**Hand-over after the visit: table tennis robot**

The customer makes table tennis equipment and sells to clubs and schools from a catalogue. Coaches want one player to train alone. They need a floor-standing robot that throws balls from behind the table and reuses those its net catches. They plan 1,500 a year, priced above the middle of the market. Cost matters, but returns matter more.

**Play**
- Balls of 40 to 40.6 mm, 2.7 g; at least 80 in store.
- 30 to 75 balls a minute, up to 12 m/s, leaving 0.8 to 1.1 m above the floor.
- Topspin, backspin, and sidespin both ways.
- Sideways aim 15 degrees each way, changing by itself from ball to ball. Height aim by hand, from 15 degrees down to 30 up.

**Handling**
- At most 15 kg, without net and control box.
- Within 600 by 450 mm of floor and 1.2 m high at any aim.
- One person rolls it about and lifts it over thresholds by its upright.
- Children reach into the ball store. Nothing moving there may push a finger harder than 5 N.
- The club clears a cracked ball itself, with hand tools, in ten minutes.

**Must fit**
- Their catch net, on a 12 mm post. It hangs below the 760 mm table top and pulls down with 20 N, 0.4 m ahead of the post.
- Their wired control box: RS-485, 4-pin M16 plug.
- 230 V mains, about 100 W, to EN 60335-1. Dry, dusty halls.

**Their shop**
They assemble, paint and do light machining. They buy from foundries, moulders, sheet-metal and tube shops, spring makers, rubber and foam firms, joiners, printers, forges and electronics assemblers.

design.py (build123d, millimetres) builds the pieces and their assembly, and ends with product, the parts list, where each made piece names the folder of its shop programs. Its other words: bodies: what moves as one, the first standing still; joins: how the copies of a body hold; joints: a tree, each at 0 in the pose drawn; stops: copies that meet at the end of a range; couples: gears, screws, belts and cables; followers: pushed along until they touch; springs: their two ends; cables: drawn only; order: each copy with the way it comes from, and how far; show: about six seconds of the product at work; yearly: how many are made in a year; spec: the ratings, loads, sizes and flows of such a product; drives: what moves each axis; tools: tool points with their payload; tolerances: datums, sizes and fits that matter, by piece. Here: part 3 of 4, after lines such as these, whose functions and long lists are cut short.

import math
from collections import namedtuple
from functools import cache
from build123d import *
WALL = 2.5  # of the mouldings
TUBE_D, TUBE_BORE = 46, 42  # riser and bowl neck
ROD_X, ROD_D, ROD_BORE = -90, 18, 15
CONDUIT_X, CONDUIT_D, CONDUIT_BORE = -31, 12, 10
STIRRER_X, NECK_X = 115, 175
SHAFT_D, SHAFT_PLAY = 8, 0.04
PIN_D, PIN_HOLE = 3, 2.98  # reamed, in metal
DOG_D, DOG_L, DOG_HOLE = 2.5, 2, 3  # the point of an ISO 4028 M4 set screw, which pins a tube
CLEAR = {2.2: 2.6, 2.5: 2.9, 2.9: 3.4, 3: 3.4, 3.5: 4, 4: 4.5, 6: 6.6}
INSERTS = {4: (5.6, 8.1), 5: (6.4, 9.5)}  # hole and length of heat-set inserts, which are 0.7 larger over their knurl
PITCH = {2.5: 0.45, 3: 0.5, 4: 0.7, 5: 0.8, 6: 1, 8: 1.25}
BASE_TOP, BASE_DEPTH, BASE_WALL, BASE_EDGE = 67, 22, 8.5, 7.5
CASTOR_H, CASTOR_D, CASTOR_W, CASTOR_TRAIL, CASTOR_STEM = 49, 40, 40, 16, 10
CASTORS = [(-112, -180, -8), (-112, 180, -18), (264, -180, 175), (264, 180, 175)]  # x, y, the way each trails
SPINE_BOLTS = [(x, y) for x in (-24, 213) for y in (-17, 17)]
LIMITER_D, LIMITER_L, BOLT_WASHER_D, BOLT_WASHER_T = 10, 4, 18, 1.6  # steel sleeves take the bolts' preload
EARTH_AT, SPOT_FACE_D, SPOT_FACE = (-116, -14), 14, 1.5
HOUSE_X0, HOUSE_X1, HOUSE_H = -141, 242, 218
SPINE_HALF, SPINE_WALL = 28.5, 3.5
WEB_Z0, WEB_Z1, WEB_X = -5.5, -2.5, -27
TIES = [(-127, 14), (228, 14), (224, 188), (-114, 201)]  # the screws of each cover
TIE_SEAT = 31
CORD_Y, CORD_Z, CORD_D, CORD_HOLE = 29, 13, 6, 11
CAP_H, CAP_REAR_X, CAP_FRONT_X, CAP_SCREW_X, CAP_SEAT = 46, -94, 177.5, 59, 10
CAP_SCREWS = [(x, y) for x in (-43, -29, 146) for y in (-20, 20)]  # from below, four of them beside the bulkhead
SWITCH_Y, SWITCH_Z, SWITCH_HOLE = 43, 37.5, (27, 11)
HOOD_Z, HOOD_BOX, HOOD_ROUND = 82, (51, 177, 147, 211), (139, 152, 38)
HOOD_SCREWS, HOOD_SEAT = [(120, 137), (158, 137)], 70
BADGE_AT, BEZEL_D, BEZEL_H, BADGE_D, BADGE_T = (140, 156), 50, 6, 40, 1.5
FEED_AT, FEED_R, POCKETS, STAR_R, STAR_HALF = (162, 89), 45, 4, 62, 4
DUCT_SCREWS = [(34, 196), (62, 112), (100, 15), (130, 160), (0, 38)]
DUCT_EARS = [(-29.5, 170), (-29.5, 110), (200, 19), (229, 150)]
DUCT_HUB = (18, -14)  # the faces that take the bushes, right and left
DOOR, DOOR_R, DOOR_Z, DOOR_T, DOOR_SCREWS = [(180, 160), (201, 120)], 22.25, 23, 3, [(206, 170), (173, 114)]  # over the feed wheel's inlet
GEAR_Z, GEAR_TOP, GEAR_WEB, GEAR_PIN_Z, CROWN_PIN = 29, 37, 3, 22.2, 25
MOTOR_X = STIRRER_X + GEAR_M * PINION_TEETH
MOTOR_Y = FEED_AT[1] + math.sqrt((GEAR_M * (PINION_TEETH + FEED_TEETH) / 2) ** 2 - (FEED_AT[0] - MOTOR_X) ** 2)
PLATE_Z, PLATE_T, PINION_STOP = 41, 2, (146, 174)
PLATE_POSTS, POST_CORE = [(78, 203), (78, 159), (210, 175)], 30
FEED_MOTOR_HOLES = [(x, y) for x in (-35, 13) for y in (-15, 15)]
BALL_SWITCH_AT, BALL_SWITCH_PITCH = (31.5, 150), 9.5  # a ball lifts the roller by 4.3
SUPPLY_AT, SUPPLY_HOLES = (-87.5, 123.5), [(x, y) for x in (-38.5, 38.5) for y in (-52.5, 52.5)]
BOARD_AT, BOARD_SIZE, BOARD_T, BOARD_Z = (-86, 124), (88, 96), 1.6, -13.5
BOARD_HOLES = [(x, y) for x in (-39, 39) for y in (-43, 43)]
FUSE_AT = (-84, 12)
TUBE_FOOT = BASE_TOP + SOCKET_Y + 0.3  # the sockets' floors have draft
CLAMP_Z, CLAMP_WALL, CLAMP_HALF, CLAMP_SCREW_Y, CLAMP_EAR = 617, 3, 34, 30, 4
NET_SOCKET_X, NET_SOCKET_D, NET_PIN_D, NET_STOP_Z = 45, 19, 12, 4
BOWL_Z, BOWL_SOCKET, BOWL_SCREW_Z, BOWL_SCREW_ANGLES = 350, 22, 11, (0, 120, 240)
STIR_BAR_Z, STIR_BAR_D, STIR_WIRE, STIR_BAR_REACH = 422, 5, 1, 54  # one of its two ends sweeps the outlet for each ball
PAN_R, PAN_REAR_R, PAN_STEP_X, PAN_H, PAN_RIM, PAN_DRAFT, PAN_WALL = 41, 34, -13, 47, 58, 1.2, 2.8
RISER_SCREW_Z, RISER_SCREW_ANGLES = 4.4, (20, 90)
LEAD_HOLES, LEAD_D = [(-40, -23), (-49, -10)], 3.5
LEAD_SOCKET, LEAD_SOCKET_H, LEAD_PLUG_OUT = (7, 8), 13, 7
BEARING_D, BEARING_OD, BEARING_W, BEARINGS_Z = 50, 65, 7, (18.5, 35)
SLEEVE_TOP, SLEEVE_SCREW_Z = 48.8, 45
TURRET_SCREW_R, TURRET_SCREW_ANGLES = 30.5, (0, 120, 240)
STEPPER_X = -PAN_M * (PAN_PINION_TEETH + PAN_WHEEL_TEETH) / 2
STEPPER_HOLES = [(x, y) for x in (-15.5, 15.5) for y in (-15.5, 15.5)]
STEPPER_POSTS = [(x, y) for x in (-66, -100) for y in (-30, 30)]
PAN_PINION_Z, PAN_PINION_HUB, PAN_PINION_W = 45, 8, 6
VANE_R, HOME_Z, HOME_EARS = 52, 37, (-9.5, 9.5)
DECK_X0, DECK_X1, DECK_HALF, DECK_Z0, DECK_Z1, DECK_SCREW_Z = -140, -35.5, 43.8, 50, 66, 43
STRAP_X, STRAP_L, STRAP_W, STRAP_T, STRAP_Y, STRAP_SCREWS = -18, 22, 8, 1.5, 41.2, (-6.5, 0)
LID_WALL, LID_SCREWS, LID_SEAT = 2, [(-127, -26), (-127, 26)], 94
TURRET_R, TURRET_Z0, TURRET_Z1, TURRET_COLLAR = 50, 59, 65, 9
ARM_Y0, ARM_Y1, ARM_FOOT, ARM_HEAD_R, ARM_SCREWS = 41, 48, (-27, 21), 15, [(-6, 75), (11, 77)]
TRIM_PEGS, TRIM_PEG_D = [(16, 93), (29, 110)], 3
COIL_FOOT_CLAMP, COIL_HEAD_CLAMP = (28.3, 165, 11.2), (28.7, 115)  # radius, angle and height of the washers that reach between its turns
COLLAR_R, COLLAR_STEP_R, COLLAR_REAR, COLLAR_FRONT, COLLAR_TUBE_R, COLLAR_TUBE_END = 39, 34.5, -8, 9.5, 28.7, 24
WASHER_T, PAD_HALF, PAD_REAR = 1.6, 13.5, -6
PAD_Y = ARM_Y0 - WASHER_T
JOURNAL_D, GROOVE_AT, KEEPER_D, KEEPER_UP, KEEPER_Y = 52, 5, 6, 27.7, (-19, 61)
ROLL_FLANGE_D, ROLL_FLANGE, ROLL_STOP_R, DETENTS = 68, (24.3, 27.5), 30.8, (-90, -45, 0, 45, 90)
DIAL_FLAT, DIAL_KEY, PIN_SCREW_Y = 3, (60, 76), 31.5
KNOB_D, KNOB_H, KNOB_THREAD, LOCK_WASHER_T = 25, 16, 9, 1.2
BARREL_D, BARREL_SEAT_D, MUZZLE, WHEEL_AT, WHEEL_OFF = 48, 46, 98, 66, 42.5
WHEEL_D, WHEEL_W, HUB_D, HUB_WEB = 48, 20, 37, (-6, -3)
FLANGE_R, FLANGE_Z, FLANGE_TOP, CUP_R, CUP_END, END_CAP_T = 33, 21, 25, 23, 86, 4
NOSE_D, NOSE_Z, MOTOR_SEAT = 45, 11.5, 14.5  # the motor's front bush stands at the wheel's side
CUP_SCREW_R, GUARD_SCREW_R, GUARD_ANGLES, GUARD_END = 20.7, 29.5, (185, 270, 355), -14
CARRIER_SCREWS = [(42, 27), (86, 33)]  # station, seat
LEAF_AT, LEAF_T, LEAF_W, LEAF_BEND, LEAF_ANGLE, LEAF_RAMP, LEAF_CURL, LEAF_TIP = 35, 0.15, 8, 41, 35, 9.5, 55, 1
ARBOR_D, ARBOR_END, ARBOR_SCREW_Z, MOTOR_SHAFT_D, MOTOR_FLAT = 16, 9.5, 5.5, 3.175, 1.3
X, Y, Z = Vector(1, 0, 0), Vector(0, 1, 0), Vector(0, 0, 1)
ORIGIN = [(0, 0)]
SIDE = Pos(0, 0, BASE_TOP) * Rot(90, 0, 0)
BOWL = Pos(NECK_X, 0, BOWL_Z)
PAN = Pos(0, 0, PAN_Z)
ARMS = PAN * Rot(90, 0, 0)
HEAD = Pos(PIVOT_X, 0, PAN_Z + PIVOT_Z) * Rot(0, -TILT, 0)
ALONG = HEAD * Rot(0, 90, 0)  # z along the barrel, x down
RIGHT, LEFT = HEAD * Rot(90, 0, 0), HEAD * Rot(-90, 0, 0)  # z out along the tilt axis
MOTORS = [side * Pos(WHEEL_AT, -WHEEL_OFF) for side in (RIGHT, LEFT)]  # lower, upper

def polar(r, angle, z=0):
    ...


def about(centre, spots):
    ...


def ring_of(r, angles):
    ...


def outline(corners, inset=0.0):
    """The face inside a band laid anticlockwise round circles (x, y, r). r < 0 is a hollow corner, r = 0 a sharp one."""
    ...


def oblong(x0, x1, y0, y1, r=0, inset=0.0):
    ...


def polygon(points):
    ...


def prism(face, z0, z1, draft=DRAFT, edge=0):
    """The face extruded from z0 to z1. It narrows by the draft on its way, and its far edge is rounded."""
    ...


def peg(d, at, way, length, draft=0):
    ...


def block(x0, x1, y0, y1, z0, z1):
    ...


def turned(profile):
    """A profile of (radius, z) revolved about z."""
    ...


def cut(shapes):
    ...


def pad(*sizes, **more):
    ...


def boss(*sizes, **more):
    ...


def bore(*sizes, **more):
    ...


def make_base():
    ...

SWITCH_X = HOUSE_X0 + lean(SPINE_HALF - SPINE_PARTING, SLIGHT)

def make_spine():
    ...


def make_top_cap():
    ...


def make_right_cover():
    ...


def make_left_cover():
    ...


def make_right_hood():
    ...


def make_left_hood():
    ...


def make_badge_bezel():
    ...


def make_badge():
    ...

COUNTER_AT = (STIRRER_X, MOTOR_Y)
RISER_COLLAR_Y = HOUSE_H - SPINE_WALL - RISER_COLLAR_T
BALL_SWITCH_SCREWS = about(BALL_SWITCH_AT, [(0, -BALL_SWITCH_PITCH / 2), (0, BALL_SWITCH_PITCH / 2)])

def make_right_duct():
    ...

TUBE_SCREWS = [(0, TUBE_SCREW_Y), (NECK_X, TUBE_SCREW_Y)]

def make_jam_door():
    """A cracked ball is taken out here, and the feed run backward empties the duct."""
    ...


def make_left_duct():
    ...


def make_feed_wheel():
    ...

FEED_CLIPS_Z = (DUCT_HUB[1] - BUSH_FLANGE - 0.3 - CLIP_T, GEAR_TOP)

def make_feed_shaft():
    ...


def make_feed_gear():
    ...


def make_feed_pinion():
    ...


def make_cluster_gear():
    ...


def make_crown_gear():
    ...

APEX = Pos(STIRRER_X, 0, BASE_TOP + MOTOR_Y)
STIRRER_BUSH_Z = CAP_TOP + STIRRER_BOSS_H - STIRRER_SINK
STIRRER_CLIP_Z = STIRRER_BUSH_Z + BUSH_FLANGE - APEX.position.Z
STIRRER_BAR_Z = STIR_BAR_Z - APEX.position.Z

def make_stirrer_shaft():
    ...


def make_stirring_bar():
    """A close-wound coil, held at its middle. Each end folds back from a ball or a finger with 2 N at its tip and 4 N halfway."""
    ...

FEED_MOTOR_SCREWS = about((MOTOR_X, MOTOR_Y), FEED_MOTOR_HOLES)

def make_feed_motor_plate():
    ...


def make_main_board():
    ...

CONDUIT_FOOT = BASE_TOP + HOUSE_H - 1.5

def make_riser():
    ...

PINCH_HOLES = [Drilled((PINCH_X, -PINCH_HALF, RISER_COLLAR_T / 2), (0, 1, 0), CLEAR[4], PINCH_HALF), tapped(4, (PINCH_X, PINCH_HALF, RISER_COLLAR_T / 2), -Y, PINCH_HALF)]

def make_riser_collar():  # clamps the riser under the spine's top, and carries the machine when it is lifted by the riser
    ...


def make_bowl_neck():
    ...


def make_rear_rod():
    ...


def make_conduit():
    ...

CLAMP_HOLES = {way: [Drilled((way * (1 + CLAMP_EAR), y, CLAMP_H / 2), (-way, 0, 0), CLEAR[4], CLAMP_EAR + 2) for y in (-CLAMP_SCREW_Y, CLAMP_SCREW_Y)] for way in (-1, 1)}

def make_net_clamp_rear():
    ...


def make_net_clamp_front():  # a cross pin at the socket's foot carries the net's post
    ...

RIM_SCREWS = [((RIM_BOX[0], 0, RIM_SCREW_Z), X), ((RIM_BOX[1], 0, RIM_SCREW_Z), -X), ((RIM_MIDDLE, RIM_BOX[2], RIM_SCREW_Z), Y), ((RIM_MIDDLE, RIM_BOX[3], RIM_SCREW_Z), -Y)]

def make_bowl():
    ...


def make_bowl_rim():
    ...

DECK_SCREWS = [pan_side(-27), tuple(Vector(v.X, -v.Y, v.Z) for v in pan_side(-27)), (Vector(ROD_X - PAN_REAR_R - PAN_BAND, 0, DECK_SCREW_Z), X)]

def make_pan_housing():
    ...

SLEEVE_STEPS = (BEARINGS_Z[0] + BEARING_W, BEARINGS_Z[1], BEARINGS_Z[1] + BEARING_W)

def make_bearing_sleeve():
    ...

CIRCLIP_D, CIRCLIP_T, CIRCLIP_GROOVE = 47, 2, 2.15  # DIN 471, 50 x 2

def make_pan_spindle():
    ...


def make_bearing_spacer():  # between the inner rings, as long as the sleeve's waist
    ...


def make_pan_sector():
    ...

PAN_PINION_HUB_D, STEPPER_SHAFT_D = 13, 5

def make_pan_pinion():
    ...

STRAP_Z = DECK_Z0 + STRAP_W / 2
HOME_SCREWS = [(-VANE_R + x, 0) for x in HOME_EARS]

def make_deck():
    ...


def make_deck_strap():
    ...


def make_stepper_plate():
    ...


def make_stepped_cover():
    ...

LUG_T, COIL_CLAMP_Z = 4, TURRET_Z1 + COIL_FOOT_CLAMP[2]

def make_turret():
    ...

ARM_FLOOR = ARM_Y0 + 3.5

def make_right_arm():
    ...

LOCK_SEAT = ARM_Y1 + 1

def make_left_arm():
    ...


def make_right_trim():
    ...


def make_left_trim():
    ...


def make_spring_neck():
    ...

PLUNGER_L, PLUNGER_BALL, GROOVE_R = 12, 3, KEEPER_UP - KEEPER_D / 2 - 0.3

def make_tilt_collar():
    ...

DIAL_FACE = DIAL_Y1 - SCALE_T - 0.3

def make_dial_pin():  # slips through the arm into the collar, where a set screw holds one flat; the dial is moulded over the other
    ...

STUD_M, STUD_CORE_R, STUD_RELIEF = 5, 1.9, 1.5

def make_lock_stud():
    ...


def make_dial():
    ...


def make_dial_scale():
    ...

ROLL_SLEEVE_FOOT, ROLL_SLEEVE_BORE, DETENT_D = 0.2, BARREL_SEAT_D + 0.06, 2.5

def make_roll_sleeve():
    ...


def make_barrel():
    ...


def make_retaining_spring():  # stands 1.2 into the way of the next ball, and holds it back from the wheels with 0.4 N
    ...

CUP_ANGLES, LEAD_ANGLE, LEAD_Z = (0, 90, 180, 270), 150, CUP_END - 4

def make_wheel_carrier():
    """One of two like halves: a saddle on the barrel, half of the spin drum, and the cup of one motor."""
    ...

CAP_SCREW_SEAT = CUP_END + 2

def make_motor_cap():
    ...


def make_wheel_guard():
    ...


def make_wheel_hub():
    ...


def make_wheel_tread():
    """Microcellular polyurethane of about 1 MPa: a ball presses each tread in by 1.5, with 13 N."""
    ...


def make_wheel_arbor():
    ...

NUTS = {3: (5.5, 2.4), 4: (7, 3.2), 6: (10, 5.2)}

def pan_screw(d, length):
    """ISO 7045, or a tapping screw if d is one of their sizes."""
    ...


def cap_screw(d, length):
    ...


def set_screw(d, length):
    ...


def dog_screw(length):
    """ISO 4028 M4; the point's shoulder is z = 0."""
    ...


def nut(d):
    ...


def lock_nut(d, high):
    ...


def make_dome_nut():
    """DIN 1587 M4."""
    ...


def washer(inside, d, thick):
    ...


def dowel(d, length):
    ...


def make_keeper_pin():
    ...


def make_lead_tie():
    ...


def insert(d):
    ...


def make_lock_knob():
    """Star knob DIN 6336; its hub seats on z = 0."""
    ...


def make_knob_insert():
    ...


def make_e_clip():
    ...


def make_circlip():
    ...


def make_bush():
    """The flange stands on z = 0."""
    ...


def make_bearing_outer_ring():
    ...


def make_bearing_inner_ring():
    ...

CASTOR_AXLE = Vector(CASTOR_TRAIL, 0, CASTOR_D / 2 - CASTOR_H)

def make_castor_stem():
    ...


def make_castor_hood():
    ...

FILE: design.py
def make_castor_wheels():
    r, out = CASTOR_D / 2, CASTOR_W / 2
    half = [(3, 7.2), (r - 1, 7.2), (r, 8.2), (r, out - 1.5), (r - 1.5, out), (r - 3, out), (r - 3.5, out - 0.8), (0, out)]
    with BuildPart() as wheels, Locations(Pos(CASTOR_AXLE) * Rot(90, 0, 0)):
        add(turned(half + [(a, -b) for a, b in half[::-1]]))
    return wheels.part


def make_feed_motor():
    """Worm gear motor 58 x 40: its face is z = 0."""
    with BuildPart() as motor:
        pad(oblong(-40, 18, -20, 20, 3), 0, -33, 0)
        add(peg(31.5, (-40, 0, -16.5), -X, 52))
        add([block(-92, -100, y - 1.4, y + 1.4, -16.2, -16.8) for y in (-11, 11)])
        boss(13, ORIGIN, 0, 1, 0)
        bore(SHAFT_D + 0.06, ORIGIN, 1, -25, 0)
        bore(4, FEED_MOTOR_HOLES, 0, -6, 0)
    return motor.part


def make_feed_motor_shaft():
    with BuildPart() as shaft:
        boss(SHAFT_D, ORIGIN, -25, 15, 0)
        cut(block(-5, 5, -3, -5, 3, 15))
    return shaft.part


def make_stepper():
    """NEMA 17, 48 long: its face is z = 0."""
    with BuildPart() as motor:
        with BuildSketch():
            Rectangle(42.3, 42.3)
            chamfer(vertices(), 4.5)
        extrude(amount=-48)
        add(block(-21, -26, -8, 8, -39, -46))  # socket of the leads
        boss(22, ORIGIN, 0, 2, 0)
        bore(STEPPER_SHAFT_D + 0.06, ORIGIN, 2, -40, 0)
        bore(3, STEPPER_HOLES, 0, -4.5, 0)
    return motor.part


def make_stepper_shaft():
    with BuildPart() as shaft:
        boss(STEPPER_SHAFT_D, ORIGIN, -40, 24, 0)
        cut(block(-2, -3, -3, 3, 9, 24))
    return shaft.part


WHEEL_MOTOR_HOLES = ring_of(12.5, (0, 180))


def make_wheel_motor():
    """Size 540: its face is z = 0."""
    with BuildPart() as motor:
        boss(35.8, ORIGIN, 0, -50, 0)
        boss(13, ORIGIN, 0, 4.5, 0)
        add([block(x - 1.5, x + 1.5, y - 0.3, y + 0.3, -50, -56) for x, y in ring_of(12, (45, 225))])
        bore(MOTOR_SHAFT_D + 0.05, ORIGIN, 4.5, -46, 0)
        bore(3, WHEEL_MOTOR_HOLES, 0, -4, 0)
    return motor.part


def make_wheel_motor_shaft():
    with BuildPart() as shaft:
        boss(MOTOR_SHAFT_D, ORIGIN, -46, 13, 0)
        cut(block(-MOTOR_FLAT, -2, -2, 2, 6, 13))
    return shaft.part


SUPPLY_TERMINALS = {name: (9.5 * (k - 3), -59, 15) for k, name in enumerate(("L", "N", "earth", "minus", "minus 2", "plus", "plus 2"))}


def make_power_supply():
    """129 x 97 x 30, with its terminals toward -y."""
    with BuildPart() as supply:
        add([block(-48.5, 48.5, -47.5, 64.5, 0, 30), block(-48.5, 48.5, -64.5, -47.5, 0, 5), block(-34, 34, -63, -50, 5, 13)])
        boss(6, [at[:2] for at in SUPPLY_TERMINALS.values()], 13, 15, 0)
        cut([block(x - 1.5, x + 1.5, y - 20, y + 20, 29, 30) for x in range(-36, 37, 8) for y in (-16, 32)])
        bore(3, SUPPLY_HOLES, 0, 2.6, 0)
    return supply.part


def make_terminal_cover():
    with BuildPart() as cover:
        add([block(-36, 36, -64.5, -48, 19, 20), *[block(34 * way, 36 * way, -64.5, -48, 5, 19) for way in (-1, 1)]])
    return cover.part


TAB_L, RECEPTACLE_L = 7, 17
FUSE_TABS = [Location(Plane((x, 5, 5), x_dir=X, z_dir=Y)) for x in (8, 27)]
SWITCH_TABS = [Location(Plane((x, y, -16), x_dir=X, z_dir=-Z)) for y in (-2.8, 2.8) for x in (-7, 7)]  # live in and out, neutral in and out


def tab(thick=0.8):
    """For a push-on receptacle."""
    return block(-2.4, 2.4, -thick / 2, thick / 2, 0, TAB_L)


def make_receptacle():
    with BuildPart() as receptacle:
        pad(oblong(-3.7, 3.7, -2, 2, 1), 0, RECEPTACLE_L, 0)
        cut(tab(0.74))
        bore(2.2, ORIGIN, TAB_L, RECEPTACLE_L, 0)
    return receptacle.part


def make_fuse_holder():
    with BuildPart() as holder:
        add([block(-4, 5, -4, 4, 0, 2), block(4.5, 31, -5, 5, 0, 15)])
        add([place * tab() for place in FUSE_TABS])
        bore(CLEAR[2.9], ORIGIN, 0, 2, 0)
    return holder.part


def make_power_switch():
    """Its panel is z = 0."""
    high, wide = (size / 2 - 0.05 for size in SWITCH_HOLE)
    with BuildPart() as switch:
        add([block(-high - 1.8, high + 1.8, -wide - 1.3, wide + 1.3, 0, 2), block(-high, high, -wide, wide, 0, -16)])
        with BuildSketch(Plane.XZ):
            Polygon((-11, 2), (11, 2), (11, 4.6), (0, 2.8), (-11, 2.4), align=None)
            for way in (-1, 1):  # snap catches
                Polygon(*[(way * high, -2.7), (way * high, -8), (way * (high + 0.7), -2.7)][::way], align=None)
        extrude(amount=4.2, both=True)
        add([place * tab() for place in SWITCH_TABS])
    return switch.part


def lead_plug_nose(play=0.0):
    """One corner is cut off as the key."""
    return prism(polygon([(-2.3 - play, -2.9 - play), (2.3 + play, -2.9 - play), (2.3 + play, 1.6 + play), (1 + play, 2.9 + play), (-2.3 - play, 2.9 + play)]), -1.2, 7, 0)


def make_lead_socket():
    """Its panel is z = 0."""
    long, wide = (size / 2 for size in LEAD_SOCKET)
    with BuildPart() as housing:
        add([block(-long, long, -wide, wide, 0, LEAD_SOCKET_H), block(-long - 2, long + 2, -wide, wide, -1.2, 0)])
        with BuildSketch(Plane.XZ):
            for way in (-1, 1):  # snap catches
                Polygon(*[(way * long, PAN_WALL + 0.1), (way * (long + 0.6), PAN_WALL + 0.1), (way * long, PAN_WALL + 5)][::way], align=None)
        extrude(amount=2, both=True)
        cut(lead_plug_nose(0.05))
    return housing.part


def make_lead_plug():
    long, wide = (size / 2 for size in LEAD_SOCKET)
    with BuildPart() as plug:
        add([lead_plug_nose(), block(-long, long, -wide, wide, -1.2, -LEAD_PLUG_OUT)])
        add([block(-1.5, 1.5, -wide, -wide - 1.4, -3.5, -4.5), block(-1.5, 1.5, -wide - 0.5, -wide - 1.4, -0.1, -LEAD_PLUG_OUT)])  # the latch
    return plug.part


def make_cord_bush():
    r = CORD_HOLE / 2 - 0.03
    with BuildPart() as bush:
        add(turned([(CORD_D / 2, 3), (6, 3), (7, 0), (r, 0), (r, -3.6), (r + 0.55, -3.6), (r - 0.5, -8), (CORD_D / 2, -8)]))
    return bush.part


def make_mains_plug():
    """CEE 7/7; the cord enters at the origin."""
    with BuildPart() as plug:
        add(turned([(0, 0), (5, 0), (6.5, 18), (14, 30), (18.4, 40), (18.4, 58), (0, 58)]))
        boss(4.8, [(0, -9.5), (0, 9.5)], 58, 77, 0)
    return plug.part


def make_control_plug():
    """GX16; the cord enters at the origin."""
    with BuildPart() as plug:
        add(turned([(0, 0), (6, 0), (6, 9), (7.5, 12), (7.5, 22), (9.2, 22), (9.2, 30), (6.2, 30), (6.2, 36), (0, 36)]))
    return plug.part


def make_earth_tag():
    with BuildPart() as tag:
        boss(8.6, ORIGIN, 0, 0.8, 0)
        add([block(0, 6, -2, 2, 0, 0.8), block(5.2, 6, -2, 2, 0, 11)])
        bore(4.3, ORIGIN, 0, 0.8, 0)
    return tag.part


def make_ball_switch():
    """20 x 10 microswitch, with its roller lever toward -x."""
    with BuildPart() as switch:
        add(block(-7.3, 2.9, -9.9, 9.9, 0, 6.4))
        pad(polygon([(-7.2, -8.6), (-7.2, -7.8), (-8, -7.8), (-13.2, 7), (-13.6, 6.9), (-8.2, -8.6)]), 1.4, 5, 0)
        boss(4.8, [(-15.1, 6.5)], 1.4, 5, 0)
        add([block(2.9, 7, y - 0.3, y + 0.3, 2, 4.4) for y in (-8, 0.8, 8)])
        bore(2.35, [(0, -BALL_SWITCH_PITCH / 2), (0, BALL_SWITCH_PITCH / 2)], 0, 6.4, 0)
    return switch.part


def make_home_switch():
    """Slotted optical switch; its ears seat on z = 0."""
    with BuildPart() as switch:
        pad(outline([(x, 0, 3.1) for x in HOME_EARS]), 0, -3, 0)
        add([block(1.6 * way, 6 * way, -3.1, 3.1, 0, 8) for way in (-1, 1)] + [block(-4, 4, -2.5, 2.5, -3, -7)])
        bore(3.2, [(x, 0) for x in HOME_EARS], 0, -3, 0)
    return switch.part


PLUNGER_OUT = 0.9


def make_ball_plunger():
    """M5 x 12; its nose is z = 0."""
    with BuildPart() as plunger:
        boss(5, ORIGIN, 0, PLUNGER_L, 0)
        bore(PLUNGER_BALL + 0.05, ORIGIN, 0, 4, 0)
        cut(block(-0.4, 0.4, -3, 3, PLUNGER_L - 1.2, PLUNGER_L))
    return plunger.part

def make_plunger_ball():
    with BuildPart() as ball:
        Sphere(PLUNGER_BALL / 2)
    return ball.part


# ---------------------------------------------------------------- places
def seat(frame, at, way=Z):
    """A place in the frame whose z points that way: out of the work, for a screw."""
    return frame * Location(Plane(Vector(at), z_dir=way))


def seats(frame, spots, z, way=Z):
    return [seat(frame, (x, y, z), way) for x, y in spots]


def both(spots, z, way=1):
    """The same places on the right and on the left of the housing."""
    return seats(SIDE, spots, z, Z * way) + seats(SIDE, spots, -z, Z * -way)


WORLD = Location()
FLIP = Rot(180, 0, 0)
CASTOR_PLACES = [Pos(x, y, CASTOR_H) * Rot(0, 0, angle) for x, y, angle in CASTORS]
FEED = SIDE * Pos(FEED_AT)
FEED_MOTOR = SIDE * Pos(MOTOR_X, MOTOR_Y, PLATE_Z + PLATE_T) * FLIP
SUPPLY = SIDE * Pos(*SUPPLY_AT, WEB_Z1)
BOARD = SIDE * Pos(*BOARD_AT, BOARD_Z) * Rot(0, 180, 0)
POWER_SWITCH = SIDE * Pos(SWITCH_X, SWITCH_Y, SWITCH_Z) * Location(Plane((0, 0, 0), x_dir=Y, z_dir=-X))
FUSE = SIDE * Pos(*FUSE_AT, WEB_Z1) * Rot(0, 0, 90)
RECEPTACLES = [POWER_SWITCH * place for place in SWITCH_TABS] + [FUSE * place for place in FUSE_TABS]
EARTH_SEAT = Pos(*EARTH_AT, BASE_TOP - SPOT_FACE)
RISER_COLLAR = Pos(0, 0, BASE_TOP + RISER_COLLAR_Y)
MAINS_PLUG, CONTROL_PLUG = seat(WORLD, (50, 165, 18.4), X), seat(WORLD, (70, 128, 9.2), X)
STEPPER = PAN * Pos(STEPPER_X, 0, DECK_Z1 + PLATE_T) * FLIP
WHEEL_MOTORS = [place * Pos(0, 0, MOTOR_SEAT) * FLIP for place in MOTORS]
CLAMP = Pos(0, 0, CLAMP_Z)
STRAPS = [ARMS * Pos(STRAP_X, STRAP_Z, z) for z in (STRAP_Y, -STRAP_Y - STRAP_T)]
LEAF = HEAD * Pos(0, 0, BARREL_D / 2)
COIL_CLAMPS = [PAN * Pos(polar(*COIL_FOOT_CLAMP[:2], COIL_CLAMP_Z)), seat(ALONG, polar(*COIL_HEAD_CLAMP, COLLAR_REAR), -Z)]
LEAD_TIES = [place * Rot(0, 0, LEAD_ANGLE) * Pos(CUP_R - 5, 0, LEAD_Z) * Rot(0, 90, 0) for place in MOTORS]
LEAD_SOCKETS = [PAN * Pos(at) for at in LEAD_HOLES]
KNOB = LEFT * Pos(0, 0, LOCK_SEAT + LOCK_WASHER_T)
BALL_R = GROOVE_R + math.sqrt(PLUNGER_BALL ** 2 - DETENT_D ** 2) / 2  # the plunger's ball, lying in a detent
PLUNGER = seat(ALONG, (BALL_R - PLUNGER_BALL / 2 + PLUNGER_OUT, 0, GROOVE_AT), X)


if __name__ == "__main__":
    stem, hood, wheels, bush, e_clip = make_castor_stem(), make_castor_hood(), make_castor_wheels(), make_bush(), make_e_clip()
    bezel, badge, cord_bush, strap = make_badge_bezel(), make_badge(), make_cord_bush(), make_deck_strap()
    outer_ring, inner_ring, carrier, guard, motor_cap = make_bearing_outer_ring(), make_bearing_inner_ring(), make_wheel_carrier(), make_wheel_guard(), make_motor_cap()
    motor, motor_shaft, arbor, hub, tread, arbor_screw = make_wheel_motor(), make_wheel_motor_shaft(), make_wheel_arbor(), make_wheel_hub(), make_wheel_tread(), set_screw(3, 6)
    lead_tie, lead_socket, lead_plug, receptacle, dome_nut = make_lead_tie(), make_lead_socket(), make_lead_plug(), make_receptacle(), make_dome_nut()
    assembly = Compound(children=[
        Pos(0, 0, BASE_TOP) * make_base(),  # Base-1
        *[place * stem for place in CASTOR_PLACES],  # Castor stem
        *[place * hood for place in CASTOR_PLACES],  # Castor hood
        *[place * wheels for place in CASTOR_PLACES],  # Castor wheels
        EARTH_SEAT * washer(4.3, 8, 0.5),  # Toothed washer-1
        EARTH_SEAT * Pos(0, 0, 0.5) * make_earth_tag(),  # Earth tag-1
        EARTH_SEAT * Pos(0, 0, 1.3) * washer(4.1, 7.6, 0.9),  # Earth washer-1
        EARTH_SEAT * Pos(0, 0, 2.2) * pan_screw(4, 8),  # Earth screw-1
        SIDE * make_spine(),  # Spine-1
        *[Pos(x, y, BASE_TOP) * washer(CLEAR[6], LIMITER_D, LIMITER_L) for x, y in SPINE_BOLTS],  # Spine sleeve
        *[place * cap_screw(6, 25) for place in seats(WORLD, SPINE_BOLTS, BASE_TOP - BASE_WALL, -Z)],  # Spine bolt
        *[Pos(x, y, BASE_TOP + LIMITER_L) * washer(6.4, BOLT_WASHER_D, BOLT_WASHER_T) for x, y in SPINE_BOLTS],  # Spine washer
        *[Pos(x, y, BASE_TOP + LIMITER_L + BOLT_WASHER_T) * lock_nut(6, 7) for x, y in SPINE_BOLTS],  # Spine nut
        SUPPLY * make_power_supply(),  # Power supply-1
        SUPPLY * make_terminal_cover(),  # Terminal cover-1
        *[place * pan_screw(3, 5) for place in seats(SIDE, about(SUPPLY_AT, SUPPLY_HOLES), WEB_Z0, -Z)],  # Supply screw
        FUSE * make_fuse_holder(),  # Fuse holder-1
        FUSE * Pos(0, 0, 2) * pan_screw(2.9, 9.5),  # Fuse holder screw-1
        BOARD * make_main_board(),  # Main board-1
        *[place * pan_screw(2.9, 9.5) for place in seats(BOARD, BOARD_HOLES, BOARD_T)],  # Board screw
        *[seat(SIDE, (HOUSE_X0, CORD_Y, z), -X) * cord_bush for z in (CORD_Z, -CORD_Z)],  # Cord bush
        MAINS_PLUG * make_mains_plug(),  # Mains plug-1
        CONTROL_PLUG * make_control_plug(),  # Control plug-1
        SIDE * make_right_duct(),  # Right duct-1
        SIDE * make_left_duct(),  # Left duct-1
        *[place * insert(4) for place in seats(SIDE, DOOR_SCREWS, -DOOR_Z, -Z)],  # Door insert
        SIDE * Pos(0, 0, -DOOR_Z - DOOR_T) * make_jam_door(),  # Jam door-1
        *[place * pan_screw(4, 10) for place in seats(SIDE, DOOR_SCREWS, -DOOR_Z - DOOR_T, -Z)],  # Door screw
        *[place * pan_screw(2.9, 13) for place in seats(SIDE, DUCT_SCREWS, WALL)],  # Duct screw
        *[place * pan_screw(3.5, 16) for place in seats(SIDE, DUCT_EARS, WALL)],  # Feeder screw
        *[seat(FEED, Z * z, Z * z) * bush for z in DUCT_HUB],  # Feed bush
        FEED * make_feed_shaft(),  # Feed shaft-1
        FEED * make_feed_wheel(),  # Feed wheel-1
        seat(FEED, X * -9, X) * dowel(PIN_D, 18),  # Feed wheel pin-1
        FEED * make_feed_gear(),  # Feed gear-1
        seat(FEED, (-9, 0, GEAR_PIN_Z), X) * dowel(PIN_D, 18),  # Feed gear pin-1
        *[FEED * Pos(0, 0, z + 0.05) * e_clip for z in FEED_CLIPS_Z],  # Feed clip
        SIDE * Pos(*COUNTER_AT, -7.3) * dowel(SHAFT_D, 50),  # Cluster pin-1
        SIDE * Pos(COUNTER_AT) * make_cluster_gear(),  # Cluster gear-1
        SIDE * Pos(0, 0, PLATE_Z) * make_feed_motor_plate(),  # Feed motor plate-1
        *[place * pan_screw(3.5, 16) for place in seats(SIDE, PLATE_POSTS, PLATE_Z + PLATE_T)],  # Plate screw
        FEED_MOTOR * make_feed_motor(),  # Feed motor-1
        FEED_MOTOR * make_feed_motor_shaft(),  # Feed motor shaft-1
        *[place * pan_screw(4, 6) for place in seats(SIDE, FEED_MOTOR_SCREWS, PLATE_Z, -Z)],  # Feed motor screw
        SIDE * Pos(MOTOR_X, MOTOR_Y) * make_feed_pinion(),  # Feed pinion-1
        SIDE * Pos(*BALL_SWITCH_AT, WALL) * make_ball_switch(),  # Ball switch-1
        *[place * pan_screw(2.2, 13) for place in seats(SIDE, BALL_SWITCH_SCREWS, WALL + 6.4)],  # Ball switch screw
        Pos(0, 0, BASE_TOP + HOUSE_H) * make_top_cap(),  # Top cap-1
        Pos(CAP_SCREW_X, 0, BASE_TOP + HOUSE_H + CAP_SEAT + WALL) * pan_screw(3.5, 16),  # Top cap screw-1
        *[place * insert(4) for place in seats(WORLD, CAP_SCREWS, BASE_TOP + HOUSE_H, -Z)],  # Mast insert
        *[place * pan_screw(4, 12) for place in seats(WORLD, CAP_SCREWS, BASE_TOP + HOUSE_H - SPINE_WALL, -Z)],  # Mast screw
        *[seat(WORLD, (STIRRER_X, 0, z), way) * bush for z, way in ((BASE_TOP + HOUSE_H - SPINE_WALL, -Z), (STIRRER_BUSH_Z, Z))],  # Stirrer bush
        APEX * make_crown_gear(),  # Crown gear-1
        seat(APEX, (-7, 0, CROWN_PIN), X) * dowel(PIN_D, 14),  # Crown pin-1
        APEX * make_stirrer_shaft(),  # Stirrer shaft-1
        APEX * Pos(0, 0, STIRRER_CLIP_Z) * e_clip,  # Stirrer clip-1
        seat(APEX, (-STIR_BAR_REACH, 0, STIRRER_BAR_Z), X) * make_stirring_bar(),  # Stirring bar-1
        APEX * Pos(0, 0, STIRRER_BAR_Z + STIR_BAR_D / 2 + 7.9) * pan_screw(4, 8),  # Bar screw-1
        SIDE * make_right_cover(),  # Right cover-1
        SIDE * make_left_cover(),  # Left cover-1
        *[place * insert(4) for place in both(TIES, SPINE_HALF)],  # Cover insert
        *[place * cap_screw(4, 10) for place in both(TIES, TIE_SEAT)],  # Cover screw
        SIDE * make_right_hood(),  # Right hood-1
        SIDE * make_left_hood(),  # Left hood-1
        *[place * pan_screw(2.9, 9.5) for place in both(HOOD_SCREWS, HOOD_SEAT - WALL, -1)],  # Hood screw
        *[place * bezel for place in both([BADGE_AT], HOOD_Z)],  # Badge bezel
        *[place * badge for place in both([BADGE_AT], HOOD_Z + BEZEL_H - BADGE_T - 0.5)],  # Badge
        POWER_SWITCH * make_power_switch(),  # Power switch-1
        *[place * receptacle for place in RECEPTACLES],  # Receptacle
        Pos(0, 0, TUBE_FOOT) * make_riser(),  # Riser-1
        RISER_COLLAR * make_riser_collar(),  # Riser collar-1
        seat(RISER_COLLAR, PINCH_HOLES[0].at, -Y) * cap_screw(4, 25),  # Pinch screw-1
        Pos(NECK_X, 0, TUBE_FOOT) * make_bowl_neck(),  # Bowl neck-1
        *[place * dog_screw(10) for place in seats(SIDE, TUBE_SCREWS, -TUBE_D / 2, -Z)],  # Tube screw
        Pos(ROD_X, 0, BASE_TOP + HOUSE_H) * make_rear_rod(),  # Rear rod-1
        Pos(CONDUIT_X, 0, CONDUIT_FOOT) * make_conduit(),  # Conduit-1
        CLAMP * make_net_clamp_rear(),  # Net clamp rear-1
        CLAMP * make_net_clamp_front(),  # Net clamp front-1
        seat(CLAMP, (NET_SOCKET_X, -9, NET_STOP_Z), Y) * dowel(PIN_D, 18),  # Net stop pin-1
        *[seat(CLAMP, hole.at, X) * pan_screw(4, 16) for hole in CLAMP_HOLES[1]],  # Clamp screw
        *[seat(CLAMP, hole.at, -X) * nut(4) for hole in CLAMP_HOLES[-1]],  # Clamp nut
        *[seat(CLAMP, hole.at, -X) * Pos(0, 0, NUTS[4][1]) * dome_nut for hole in CLAMP_HOLES[-1]],  # Clamp dome nut
        BOWL * make_bowl(),  # Bowl-1
        *[seat(BOWL, polar(25.45, a, BOWL_SCREW_Z), polar(1, a)) * pan_screw(3, 4) for a in BOWL_SCREW_ANGLES],  # Bowl screw
        BOWL * make_bowl_rim(),  # Bowl rim-1
        *[seat(BOWL, Vector(at) + way * 0.07, -way) * pan_screw(2.2, 13) for at, way in RIM_SCREWS],  # Rim screw
        PAN * make_pan_housing(),  # Pan housing-1
        *[place * lead_socket for place in LEAD_SOCKETS],  # Lead socket
        *[place * lead_plug for place in LEAD_SOCKETS],  # Lead plug
        *[seat(PAN, polar(TUBE_D / 2, a, RISER_SCREW_Z), polar(1, a)) * dog_screw(16) for a in RISER_SCREW_ANGLES],  # Riser screw
        PAN * make_bearing_sleeve(),  # Bearing sleeve-1
        seat(PAN, (PAN_R, 0, SLEEVE_SCREW_Z), X) * washer(4.3, 12, 1),  # Sleeve washer-1
        seat(PAN, (PAN_R + 1, 0, SLEEVE_SCREW_Z), X) * pan_screw(4, 8),  # Sleeve screw-1
        *[PAN * Pos(0, 0, z) * outer_ring for z in BEARINGS_Z],  # Pan bearing outer ring
        *[PAN * Pos(0, 0, z) * inner_ring for z in BEARINGS_Z],  # Pan bearing inner ring
        PAN * make_pan_spindle(),  # Pan spindle-1
        PAN * Pos(0, 0, SLEEVE_STEPS[0]) * make_bearing_spacer(),  # Bearing spacer-1
        PAN * Pos(0, 0, BEARINGS_Z[0] - CIRCLIP_T - 0.1) * make_circlip(),  # Spindle circlip-1
        PAN * make_deck(),  # Deck-1
        *[seat(PAN, at, -way) * pan_screw(2.2, 9.5) for at, way in DECK_SCREWS],  # Deck screw
        *[place * strap for place in STRAPS],  # Deck strap
        *[seat(PAN, (STRAP_X + x, way * (STRAP_Y + STRAP_T), STRAP_Z), Y * way) * pan_screw(2.2, 6.5) for way in (-1, 1) for x in STRAP_SCREWS],  # Strap screw
        PAN * Pos(-VANE_R, 0, HOME_Z) * make_home_switch(),  # Home switch-1
        *[place * pan_screw(2.9, 9.5) for place in seats(PAN, HOME_SCREWS, HOME_Z - 3, -Z)],  # Home switch screw
        PAN * make_pan_sector(),  # Pan sector-1
        PAN * Pos(0, 0, DECK_Z1) * make_stepper_plate(),  # Stepper plate-1
        *[place * pan_screw(2.9, 9.5) for place in seats(PAN, STEPPER_POSTS, DECK_Z1 + PLATE_T)],  # Stepper plate screw
        STEPPER * make_stepper(),  # Pan stepper-1
        STEPPER * make_stepper_shaft(),  # Pan stepper shaft-1
        *[place * pan_screw(3, 6) for place in seats(STEPPER, STEPPER_HOLES, PLATE_T)],  # Stepper screw
        PAN * Pos(STEPPER_X, 0, PAN_PINION_Z) * make_pan_pinion(),  # Pan pinion-1
        seat(PAN, (STEPPER_X - 6, 0, PAN_PINION_Z + PAN_PINION_HUB / 2), -X) * set_screw(3, 4),  # Pinion set screw-1
        PAN * make_stepped_cover(),  # Stepped cover-1
        *[place * pan_screw(2.9, 9.5) for place in seats(PAN, LID_SCREWS, LID_SEAT - WALL, -Z)],  # Stepped cover screw
        PAN * make_turret(),  # Turret-1
        *[place * pan_screw(3, 16) for place in seats(PAN, ring_of(TURRET_SCREW_R, TURRET_SCREW_ANGLES), TURRET_Z1)],  # Turret screw
        ARMS * make_right_arm(),  # Right arm-1
        ARMS * make_left_arm(),  # Left arm-1
        *[place * pan_screw(3, 12) for way in (1, -1) for place in seats(ARMS, ARM_SCREWS, way * ARM_FLOOR, Z * way)],  # Arm screw
        *[place * lock_nut(3, 4) for way in (1, -1) for place in seats(ARMS, ARM_SCREWS, way * (ARM_Y0 - LUG_T + 0.1), Z * -way)],  # Arm nut
        ARMS * make_right_trim(),  # Right trim-1
        ARMS * make_left_trim(),  # Left trim-1
        *[place * washer(TRIM_PEG_D - 0.03, 9.7, 0.3) for way in (1, -1) for place in seats(ARMS, TRIM_PEGS, way * (ARM_Y1 - 3), Z * -way)],  # Trim clip
        PAN * Pos(0, 0, TURRET_Z1) * make_spring_neck(),  # Spring neck-1
        *[place * washer(4.3, 12, 1) for place in COIL_CLAMPS],  # Neck washer
        *[place * Pos(0, 0, 1) * pan_screw(3.5, 9.5) for place in COIL_CLAMPS],  # Neck screw
        ALONG * make_tilt_collar(),  # Tilt collar-1
        *[side * Pos(0, 0, PAD_Y) * washer(8.4, 16, WASHER_T) for side in (RIGHT, LEFT)],  # Friction washer
        RIGHT * make_dial_pin(),  # Dial pin-1
        seat(ALONG, (0, -PIN_SCREW_Y, -DIAL_FLAT - 5), -Z) * set_screw(3, 5),  # Dial set screw-1
        RIGHT * make_dial(),  # Dial-1
        RIGHT * Pos(0, 0, DIAL_FACE) * make_dial_scale(),  # Dial scale-1
        LEFT * Pos(0, 0, PAD_Y) * insert(STUD_M),  # Collar insert-1
        LEFT * make_lock_stud(),  # Lock stud-1
        LEFT * Pos(0, 0, LOCK_SEAT) * washer(5.3, 15, LOCK_WASHER_T),  # Lock washer-1
        KNOB * make_lock_knob(),  # Lock knob-1
        KNOB * make_knob_insert(),  # Knob insert-1
        seat(HEAD, (GROOVE_AT, KEEPER_Y[0], KEEPER_UP), Y) * make_keeper_pin(),  # Keeper pin-1
        PLUNGER * make_ball_plunger(),  # Ball plunger-1
        seat(ALONG, (BALL_R, 0, GROOVE_AT), X) * make_plunger_ball(),  # Plunger ball-1
        ALONG * make_barrel(),  # Barrel-1
        ALONG * make_roll_sleeve(),  # Roll sleeve-1
        ALONG * Pos(-ROLL_STOP_R, 0, ROLL_FLANGE[1] - 10) * dowel(PIN_D, 10),  # Roll stop pin-1
        LEAF * make_retaining_spring(),  # Retaining spring-1
        LEAF * Pos(LEAF_AT, 0, LEAF_T) * pan_screw(2.5, 3),  # Spring screw-1
        *[side * carrier for side in (RIGHT, LEFT)],  # Wheel carrier
        *[side * Pos(CARRIER_SCREWS[0][0], 0, CARRIER_SCREWS[0][1]) * pan_screw(3, 6) for side in (RIGHT, LEFT)],  # Saddle screw
        *[side * Pos(CARRIER_SCREWS[1][0], 0, CARRIER_SCREWS[1][1]) * pan_screw(3, 12) for side in (RIGHT, LEFT)],  # Lug screw
        *[place * motor for place in WHEEL_MOTORS],  # Wheel motor
        *[place * motor_shaft for place in WHEEL_MOTORS],  # Wheel motor shaft
        *[place * pan_screw(3, 6) for side in MOTORS for place in seats(side, WHEEL_MOTOR_HOLES, NOSE_Z, -Z)],  # Wheel motor screw
        *[place * lead_tie for place in LEAD_TIES],  # Lead tie
        *[place * motor_cap for place in MOTORS],  # Motor cap
        *[place * pan_screw(2.2, 9.5) for side in MOTORS for place in seats(side, ring_of(CUP_SCREW_R, CUP_ANGLES), CAP_SCREW_SEAT)],  # Motor cap screw
        *[place * arbor for place in MOTORS],  # Wheel arbor
        *[seat(place, (-MOTOR_FLAT - 6, 0, ARBOR_SCREW_Z), -X) * arbor_screw for place in MOTORS],  # Arbor set screw
        *[place * hub for place in MOTORS],  # Wheel hub
        MOTORS[0] * tread,  # Lower tread-1
        MOTORS[1] * tread,  # Upper tread-1
        *[seat(place, Z * HUB_WEB[0], -Z) * washer(4.3, 12, 1) for place in MOTORS],  # Wheel washer
        *[seat(place, Z * (HUB_WEB[0] - 1), -Z) * pan_screw(4, 6) for place in MOTORS],  # Wheel screw
        *[place * guard for place in MOTORS],  # Wheel guard
        *[place * pan_screw(2.2, 9.5) for side in MOTORS for place in seats(side, ring_of(GUARD_SCREW_R, GUARD_ANGLES), FLANGE_TOP)],  # Guard screw
    ])


# ---------------------------------------------------------------- the product
def made(folder, material, finish, **more):
    return {"folder": folder, "material": material, "finish": finish, **more}


def unit(name, material, finish, grams, **more):
    return {"bought": name, "material": material, "finish": finish, "grams": grams, **more}


def standard(size, *names, **more):
    return {name: {"bought": size, **more} for name in names}


def threads(d, spots, z0, z1, male=False):
    return [{"male": male, "d": d, "pitch": PITCH[d], "from": [x, y, z0], "to": [x, y, z1]} for x, y in spots]


def copies(name, *numbers):
    return [f"{name}-{n}" for n in numbers or [1]]


def ones(*names):
    return [f"{name}-1" for name in names]


def point(frame, *at):
    return [round(v, 3) for v in (frame * Pos(*at)).position]


def heading(frame, way=Z):
    return [round(v, 6) for v in (frame * Pos(way)).position - frame.position]


def hinge(name, on, moves, frame, way=Z, **more):
    return {"name": name, "type": "hinge", "on": on, "moves": moves, "at": point(frame, 0, 0, 0), "axis": heading(frame, way), **more}


def put(what, way=None, travel=30, **more):
    step = {"put": ones(what) if isinstance(what, str) and what[0] != "@" else [what] if isinstance(what, str) else what, **more}
    return step if way is None else {**step, "from": list(way), "travel": travel}


def group(name, way, travel, *steps):
    return [{"group": name, "steps": list(steps)}, put("@" + name, way, travel)]


UP, DOWN, FRONT, REAR, NEAR, FAR = (0, 0, 1), (0, 0, -1), (1, 0, 0), (-1, 0, 0), (0, -1, 0), (0, 1, 0)
AHEAD, BEHIND, ABOVE, BELOW = (heading(HEAD, way) for way in (X, -X, Z, -Z))
FOUR, SIX = (1, 2, 3, 4), (1, 2, 3, 4, 5, 6)
CHAMPAGNE, BLACK, BLACK_SCREW = "#c9c5b8 paint", "#202022 plastic", {"finish": "blackened steel"}
POM, GF30, ALU, TUBE_ALU, FREE_STEEL = "acetal (POM)", "PA6-GF30", "aluminium 6061-T6", "aluminium 6063-T6", "free-cutting steel 11SMnPb30"
CASTOR, BEARING = "twin-wheel castor 40, M8 x 10, 25 kg", "thin section bearing 50 x 65 x 7, radial, 6.1 kN"
WORM_MOTOR, NEMA_17 = "DC worm gear motor 5840, 24 V, 100 rpm, 0.65 N m, 8 mm D shaft", "stepper motor NEMA 17 x 48 with lead socket, 1.8 degrees, 1.2 A, 0.55 N m"
MOTOR_540, DETENT = "small brushed DC motor 540, 24 V, 9000 rpm, with suppression capacitors and a flat on its shaft", "spring-loaded ball detent M5 x 12, slotted, 6 to 12 N"
SUPPLY_UNIT, STAR_KNOB = "switching power supply in a vented case, 230 V to 24 V 4.5 A, 108 W, with terminal cover", "star knob 25, M5 threaded bush, DIN 6336"
LEAD_CONNECTOR = "2-way panel connector and its plug, 3 mm pitch, keyed and latching, 5 A"
SINTERED_BUSH = unit("flanged sintered bush 8 x 12 x 8, flange 16 x 2", "sintered bronze", "bronze", 4.7)
LARGE_WASHER = unit("large washer ISO7093 M4, 12 x 1, zinc steel", "steel", "zinc steel", 0.8)

PIECES = {
    "Base": made("base", "cast iron", "#4b4b4b paint"),
    "Spine": made("spine", "ABS V0", BLACK),
    "Top cap": made("top_cap", "ABS", BLACK),
    "Right cover": made("right_cover", "ABS V0", CHAMPAGNE),
    "Left cover": made("left_cover", "ABS V0", CHAMPAGNE),
    "Right hood": made("right_hood", "ABS", "#cbbfae paint"),
    "Left hood": made("left_hood", "ABS", "#cbbfae paint"),
    "Badge bezel": made("badge_bezel", "ABS", "#dedede paint"),
    "Badge": made("badge", "acrylic", "#6c6a8e plastic"),
    "Right duct": made("right_duct", "ABS", "#3a3a3c plastic"),
    "Left duct": made("left_duct", "ABS", "#3a3a3c plastic"),
    "Jam door": made("jam_door", "acrylic", "clear"),
    "Feed wheel": made("feed_wheel", POM, "white plastic"),
    "Feed shaft": made("feed_shaft", FREE_STEEL, "zinc steel"),
    "Feed gear": made("feed_gear", POM, "white plastic"),
    "Feed pinion": made("feed_pinion", GF30, "#d8d2b8 plastic"),
    "Cluster gear": made("cluster_gear", POM, "white plastic"),
    "Crown gear": made("crown_gear", GF30, "#d8d2b8 plastic"),
    "Feed motor plate": made("feed_motor_plate", "galvanised steel DX51D", "zinc steel"),
    "Stirrer shaft": made("stirrer_shaft", FREE_STEEL, "nickel"),
    "Stirring bar": made("stirring_bar", "stainless spring steel 301", "stainless steel", flexible=True),
    "Main board": made("main_board", "FR4", "green plastic"),
    "Riser": made("riser", TUBE_ALU, "aluminium"),
    "Riser collar": made("riser_collar", ALU, "aluminium"),
    "Bowl neck": made("bowl_neck", TUBE_ALU, "aluminium"),
    "Rear rod": made("rear_rod", TUBE_ALU, "aluminium"),
    "Conduit": made("conduit", TUBE_ALU, "aluminium"),
    "Net clamp rear": made("net_clamp_rear", TUBE_ALU, "aluminium"),
    "Net clamp front": made("net_clamp_front", TUBE_ALU, "aluminium"),
    "Bowl": made("bowl", "ABS", CHAMPAGNE, inside="#dcdcc8 plastic"),
    "Bowl rim": made("bowl_rim", "ABS", "#141416 plastic"),
    "Pan housing": made("pan_housing", "ABS", "#141416 plastic"),
    "Bearing sleeve": made("bearing_sleeve", ALU, "aluminium"),
    "Pan spindle": made("pan_spindle", ALU, "aluminium"),
    "Bearing spacer": made("bearing_spacer", ALU, "aluminium"),
    "Deck": made("deck", "ABS", BLACK),
    "Deck strap": made("deck_strap", "galvanised steel DX51D", "zinc steel"),
    "Stepper plate": made("stepper_plate", "galvanised steel DX51D", "zinc steel"),
    "Pan sector": made("pan_sector", POM, "#202022 plastic"),
    "Pan pinion": made("pan_pinion", "brass C360", "brass"),
    "Stepped cover": made("stepped_cover", "ABS", "#d0cec6 paint"),
    "Turret": made("turret", GF30, BLACK),
    "Right arm": made("right_arm", GF30, BLACK),
    "Left arm": made("left_arm", GF30, BLACK),
    "Right trim": made("right_trim", "ABS", "#dedede paint"),
    "Left trim": made("left_trim", "ABS", "#dedede paint"),
    "Spring neck": made("spring_neck", "stainless spring steel 301", "stainless steel", flexible=True),
    "Tilt collar": made("tilt_collar", GF30, BLACK),
    "Dial pin": made("dial_pin", FREE_STEEL, "zinc steel"),
    "Dial": made("dial", "ABS", "#ececec plastic"),
    "Dial scale": made("dial_scale", "acrylic", "#101012 plastic"),
    "Lock stud": made("lock_stud", FREE_STEEL, "zinc steel"),
    "Barrel": made("barrel", TUBE_ALU, "aluminium"),
    "Roll sleeve": made("roll_sleeve", ALU, "aluminium"),
    "Retaining spring": made("retaining_spring", "stainless spring steel 301", "stainless steel", flexible=True),
    "Wheel carrier": made("wheel_carrier", GF30, BLACK),
    "Motor cap": made("motor_cap", "ABS", BLACK),
    "Wheel arbor": made("wheel_arbor", "brass C360", "nickel"),
    "Wheel hub": made("wheel_hub", "ABS", "#c9722c plastic"),
    "Upper tread": made("wheel_tread", "foam", "#d9853b plastic"),
    "Lower tread": made("wheel_tread", "foam", "#8e2420 plastic"),
    "Wheel guard": made("wheel_guard", "PC", "clear"),
    "Castor stem": unit(CASTOR, "steel", "blackened steel", 13, threads=threads(8, ORIGIN, 0, CASTOR_STEM, True)),
    "Castor hood": unit(CASTOR, "PA6", "black plastic", 17),
    "Castor wheels": unit(CASTOR, "PA6", "black plastic", 18),
    "Feed motor": unit(WORM_MOTOR, "zinc alloy", "zinc steel", 390, threads=threads(4, FEED_MOTOR_HOLES, 0, -6)),
    "Feed motor shaft": unit(WORM_MOTOR, "steel", "steel", 19),
    "Pan stepper": unit(NEMA_17, "laminated steel", "black paint", 350, threads=threads(3, STEPPER_HOLES, 0, -4.5)),

    "Pan stepper shaft": unit(NEMA_17, "stainless steel 303", "ground steel", 9),
    "Wheel motor": unit(MOTOR_540, "steel", "zinc steel", 156, threads=threads(3, WHEEL_MOTOR_HOLES, 0, -4)),
    "Wheel motor shaft": unit(MOTOR_540, "steel", "steel", 4),
    "Pan bearing outer ring": unit(BEARING, "bearing steel", "ground steel", 30),
    "Pan bearing inner ring": unit(BEARING, "bearing steel", "ground steel", 21),
    "Ball plunger": unit(DETENT, "steel", "blackened steel", 1.2, threads=threads(5, ORIGIN, 0, PLUNGER_L, True)),
    "Plunger ball": unit(DETENT, "bearing steel", "steel", 0.1),
    "Lock knob": unit(STAR_KNOB, GF30, BLACK, 4.5),
    "Knob insert": unit(STAR_KNOB, "steel", "zinc steel", 1.3, threads=threads(STUD_M, ORIGIN, 0, KNOB_THREAD)),
    "Lead socket": unit(LEAD_CONNECTOR, "PA6", "black plastic", 0.8),
    "Lead plug": unit(LEAD_CONNECTOR, "PA6", "black plastic", 0.7),
    "Power supply": unit(SUPPLY_UNIT, "aluminium", "aluminium", 338, threads=threads(3, SUPPLY_HOLES, 0, 2.6)),
    "Terminal cover": unit(SUPPLY_UNIT, "PC", "clear", 2),
    "Receptacle": unit("fully insulated push-on receptacle 4.8 x 0.8", "PA6", "red plastic", 0.8),
    "Fuse holder": unit("covered fuse holder with fuse 5 x 20, T 2 A 250 V", "PA6", "black plastic", 5),
    "Power switch": unit("rocker switch 30 x 13.5, cut-out 27 x 11, 2-pole, 250 V 10 A", "PA6", "black plastic", 7),
    "Cord bush": unit("strain relief bushing, hole 11, round cord 6", "PA6", "black plastic", 1),
    "Mains plug": unit("mains plug CEE 7/7, 250 V 16 A, moulded on its cord 3 x 0.75 mm2", "PVC", "black plastic", 45),
    "Control plug": unit("round 4-pin plug M16, keyed, for the control box", "zinc alloy", "nickel", 16),
    "Earth tag": unit("ring terminal M4, bent up, for the earth wire", "brass", "tin", 0.7),
    "Ball switch": unit("roller lever microswitch 20 x 10 x 6.4 with solder tags, 5 A", "PBT", "black plastic", 2),
    "Home switch": unit("slotted optical home switch, slot 3.2 mm, 5 V", "PC", "black plastic", 1.5),
    "Spindle circlip": unit("shaft circlip DIN 471 50 x 2, groove 47 x 2.15", "spring steel", "blackened steel", 10, flexible=True),
    "Feed bush": SINTERED_BUSH, "Stirrer bush": SINTERED_BUSH, "Sleeve washer": LARGE_WASHER, "Wheel washer": LARGE_WASHER, "Neck washer": LARGE_WASHER,
    **{name: unit(f"dog point set screw ISO 4028 M4 x {length}", "steel", "blackened steel", length / 13, threads=threads(4, ORIGIN, 0, length - DOG_L, True))
       for name, length in (("Tube screw", 10), ("Riser screw", 16))},
    "Keeper pin": unit("grooved pin ISO 8742 6 x 80, grooves in the middle third", "stainless steel 303", "stainless steel", 18),
    "Earth washer": unit("spring lock washer M4, DIN 127 B, 4.1 x 7.6 x 0.9", "spring steel", "zinc steel", 0.2),
    "Toothed washer": unit("serrated lock washer M4, DIN 6798 A, 4.3 x 8 x 0.5", "spring steel", "zinc steel", 0.15),
    "Spine sleeve": unit("compression limiter sleeve for M6, 6.6 x 10 x 4", "steel", "zinc steel", 1.4),
    "Spine washer": unit("large washer ISO7093 M6, 18 x 1.6, zinc steel", "steel", "zinc steel", 2.8),
    "Lock washer": unit("large washer ISO7093 M5, 15 x 1.2, blackened steel", "steel", "blackened steel", 1.5),
    **{name: unit(f"heat-set threaded insert M{d} x {long}, {hole + 0.7:.1f} over its knurl, for a hole of {hole}", "brass", "brass", grams, threads=threads(d, ORIGIN, 0, -long))
       for name, d, grams in (("Cover insert", 4, 1.1), ("Door insert", 4, 1.1), ("Mast insert", 4, 1.1), ("Collar insert", STUD_M, 1.4)) for hole, long in [INSERTS[d]]},
    "Trim clip": unit("push-on clip for a 3 mm peg, 9.7 across", "spring steel", "blackened steel", 0.2),
    "Lead tie": unit("cable tie 2.5, drawn tight and cut off", "PA6", "black plastic", 0.1),
    # The screws on the head, on the motors and in the turning parts are bought with a nylon locking patch, and the lock stud is set in thread lock
    **standard("ISO4762 M6x25", "Spine bolt"), **standard("ISO7040 M6", "Spine nut"), **standard("ISO4762 M4x10", "Cover screw"), **standard("ISO4762 M4x25", "Pinch screw"),
    **standard("ISO7045 M4x16", "Clamp screw"), **standard("ISO4032 M4", "Clamp nut"), **standard("DIN1587 M4", "Clamp dome nut"),
    **standard("ISO7045 M4x6", "Feed motor screw", "Wheel screw"), **standard("ISO7045 M4x8", "Earth screw", "Bar screw", "Sleeve screw"), **standard("ISO7045 M4x10", "Door screw"),
    **standard("ISO7045 M4x12", "Mast screw"), **standard("ISO7045 M3x4", "Bowl screw"), **standard("ISO7045 M3x5", "Supply screw"),  # the supply lets a screw in by 2 mm only
    **standard("ISO7045 M3x6", "Stepper screw", "Saddle screw", "Wheel motor screw", **BLACK_SCREW),
    **standard("ISO7045 M3x12", "Arm screw", "Lug screw", **BLACK_SCREW), **standard("ISO10511 M3", "Arm nut", **BLACK_SCREW),
    **standard("ISO7045 M3x16", "Turret screw", **BLACK_SCREW), **standard("ISO7045 M2.5x3", "Spring screw"),
    **standard("ISO4026 M3x4", "Pinion set screw"), **standard("ISO4026 M3x5", "Dial set screw"), **standard("ISO4026 M3x6", "Arbor set screw"),
    **standard("TAPPING 2.2x6.5", "Strap screw", **BLACK_SCREW), **standard("TAPPING 2.2x13", "Rim screw", "Ball switch screw", **BLACK_SCREW),
    **standard("TAPPING 2.2x9.5", "Deck screw", "Motor cap screw", "Guard screw", **BLACK_SCREW), **standard("TAPPING 3.5x9.5", "Neck screw", **BLACK_SCREW),
    **standard("TAPPING 2.9x9.5", "Fuse holder screw", "Board screw", "Hood screw", "Home switch screw", "Stepper plate screw", "Stepped cover screw"),
    **standard("TAPPING 2.9x13", "Duct screw"), **standard("TAPPING 3.5x16", "Feeder screw", "Plate screw", "Top cap screw"),
    **standard("ISO2338 3x10", "Roll stop pin"), **standard("ISO2338 3x14", "Crown pin"), **standard("ISO2338 3x18", "Feed wheel pin", "Feed gear pin", "Net stop pin"),
    **standard("ISO2338 8x50", "Cluster pin"), **standard("DIN6799 6", "Feed clip", "Stirrer clip"),
    **standard("NYLON M8", "Friction washer", finish="black plastic"),
}

WHEEL_NAMES = ("lower wheel", "upper wheel")
TREADS = ones("Lower tread", "Upper tread")
BODIES = {
    "frame": ones("Base"),
    "feed wheel": ones("Feed shaft", "Feed wheel", "Feed wheel pin", "Feed gear", "Feed gear pin") + copies("Feed clip", 1, 2),
    "feed pinion": ones("Feed motor shaft", "Feed pinion"),
    "cluster": ones("Cluster gear"),
    "stirrer": ones("Crown gear", "Crown pin", "Stirrer shaft", "Stirrer clip", "Stirring bar", "Bar screw"),
    "pan pinion": ones("Pan stepper shaft", "Pan pinion", "Pinion set screw"),
    "yoke": ones("Pan spindle", "Bearing spacer", "Spindle circlip", "Pan sector", "Turret", "Right arm", "Left arm", "Right trim", "Left trim", "Spring neck", "Neck washer", "Neck screw")
    + copies("Pan bearing inner ring", 1, 2) + copies("Turret screw", 1, 2, 3) + copies("Arm screw", *FOUR) + copies("Arm nut", *FOUR) + copies("Trim clip", *FOUR),
    "collar": ones("Tilt collar", "Dial pin", "Dial set screw", "Dial", "Dial scale", "Collar insert", "Lock stud", "Lock washer", "Keeper pin", "Ball plunger")
    + copies("Friction washer", 1, 2) + copies("Neck washer", 2) + copies("Neck screw", 2),
    "lock knob": ones("Lock knob", "Knob insert"),
    "detent ball": ones("Plunger ball"),
    "head": ones("Barrel", "Roll sleeve", "Roll stop pin", "Retaining spring", "Spring screw")
    + [copy for name in ("Wheel carrier", "Saddle screw", "Lug screw", "Wheel motor", "Lead tie", "Motor cap", "Wheel guard") for copy in copies(name, 1, 2)]
    + copies("Wheel motor screw", *FOUR) + copies("Motor cap screw", *range(1, 9)) + copies("Guard screw", *SIX),
    **{name: [TREADS[n - 1]] + [f"{piece}-{n}" for piece in ("Wheel motor shaft", "Wheel arbor", "Arbor set screw", "Wheel hub", "Wheel washer", "Wheel screw")]
       for n, name in enumerate(WHEEL_NAMES, 1)},
    **{f"castor {n}": copies("Castor hood", n) for n in FOUR},
    **{f"castor wheels {n}": copies("Castor wheels", n) for n in FOUR},
}

JOINS = [[f"{a}-1" if "-" not in a else a, f"{b}-1" if "-" not in b else b, how] for a, b, how in [
    ("Feed bush-1", "Right duct", "press"), ("Feed bush-2", "Left duct", "press"), ("Stirrer bush-1", "Spine", "press"), ("Stirrer bush-2", "Top cap", "press"),
    ("Feed wheel", "Feed shaft", "press"), ("Feed wheel pin", "Feed shaft", "press"), ("Feed gear", "Feed shaft", "press"),
    ("Crown pin", "Stirrer shaft", "press"), ("Cluster pin", "Right duct", "press"), ("Net stop pin", "Net clamp front", "press"), ("Feed pinion", "Feed motor shaft", "press"),
    *[(f"Cover insert-{n}", "Spine", "press") for n in range(1, 9)], ("Power switch", "Spine", "snap"), ("Cord bush-1", "Spine", "snap"), ("Cord bush-2", "Spine", "snap"),
    *[(f"Spine sleeve-{n}", "Spine", "press") for n in FOUR], ("Door insert-1", "Left duct", "press"), ("Door insert-2", "Left duct", "press"), ("Riser collar", "Riser", "clamp"),
    *[(f"Receptacle-{n}", "Power switch" if n in FOUR else "Fuse holder", "press") for n in SIX], *[(f"Mast insert-{n}", "Top cap", "press") for n in SIX],
    ("Lead socket-1", "Pan housing", "snap"), ("Lead socket-2", "Pan housing", "snap"),
    ("Badge bezel-1", "Right hood", "glue"), ("Badge bezel-2", "Left hood", "glue"), ("Badge-1", "Badge bezel-1", "glue"), ("Badge-2", "Badge bezel-2", "glue"),
    *[(f"Pan bearing outer ring-{n}", "Bearing sleeve", "press") for n in (1, 2)],
    *[(f"Trim clip-{n}", f"{side} trim", "clamp") for n, side in zip(FOUR, ("Right", "Right", "Left", "Left"))],
    ("Dial", "Dial pin", "overmould"), ("Dial scale", "Dial", "glue"), ("Keeper pin", "Tilt collar", "press"),
    ("Collar insert", "Tilt collar", "press"),  # this and the other inserts are melted in
    ("Roll sleeve", "Barrel", "glue"), ("Roll stop pin", "Roll sleeve", "press"), ("Lower tread", "Wheel hub-1", "glue"), ("Upper tread", "Wheel hub-2", "glue"),
]]
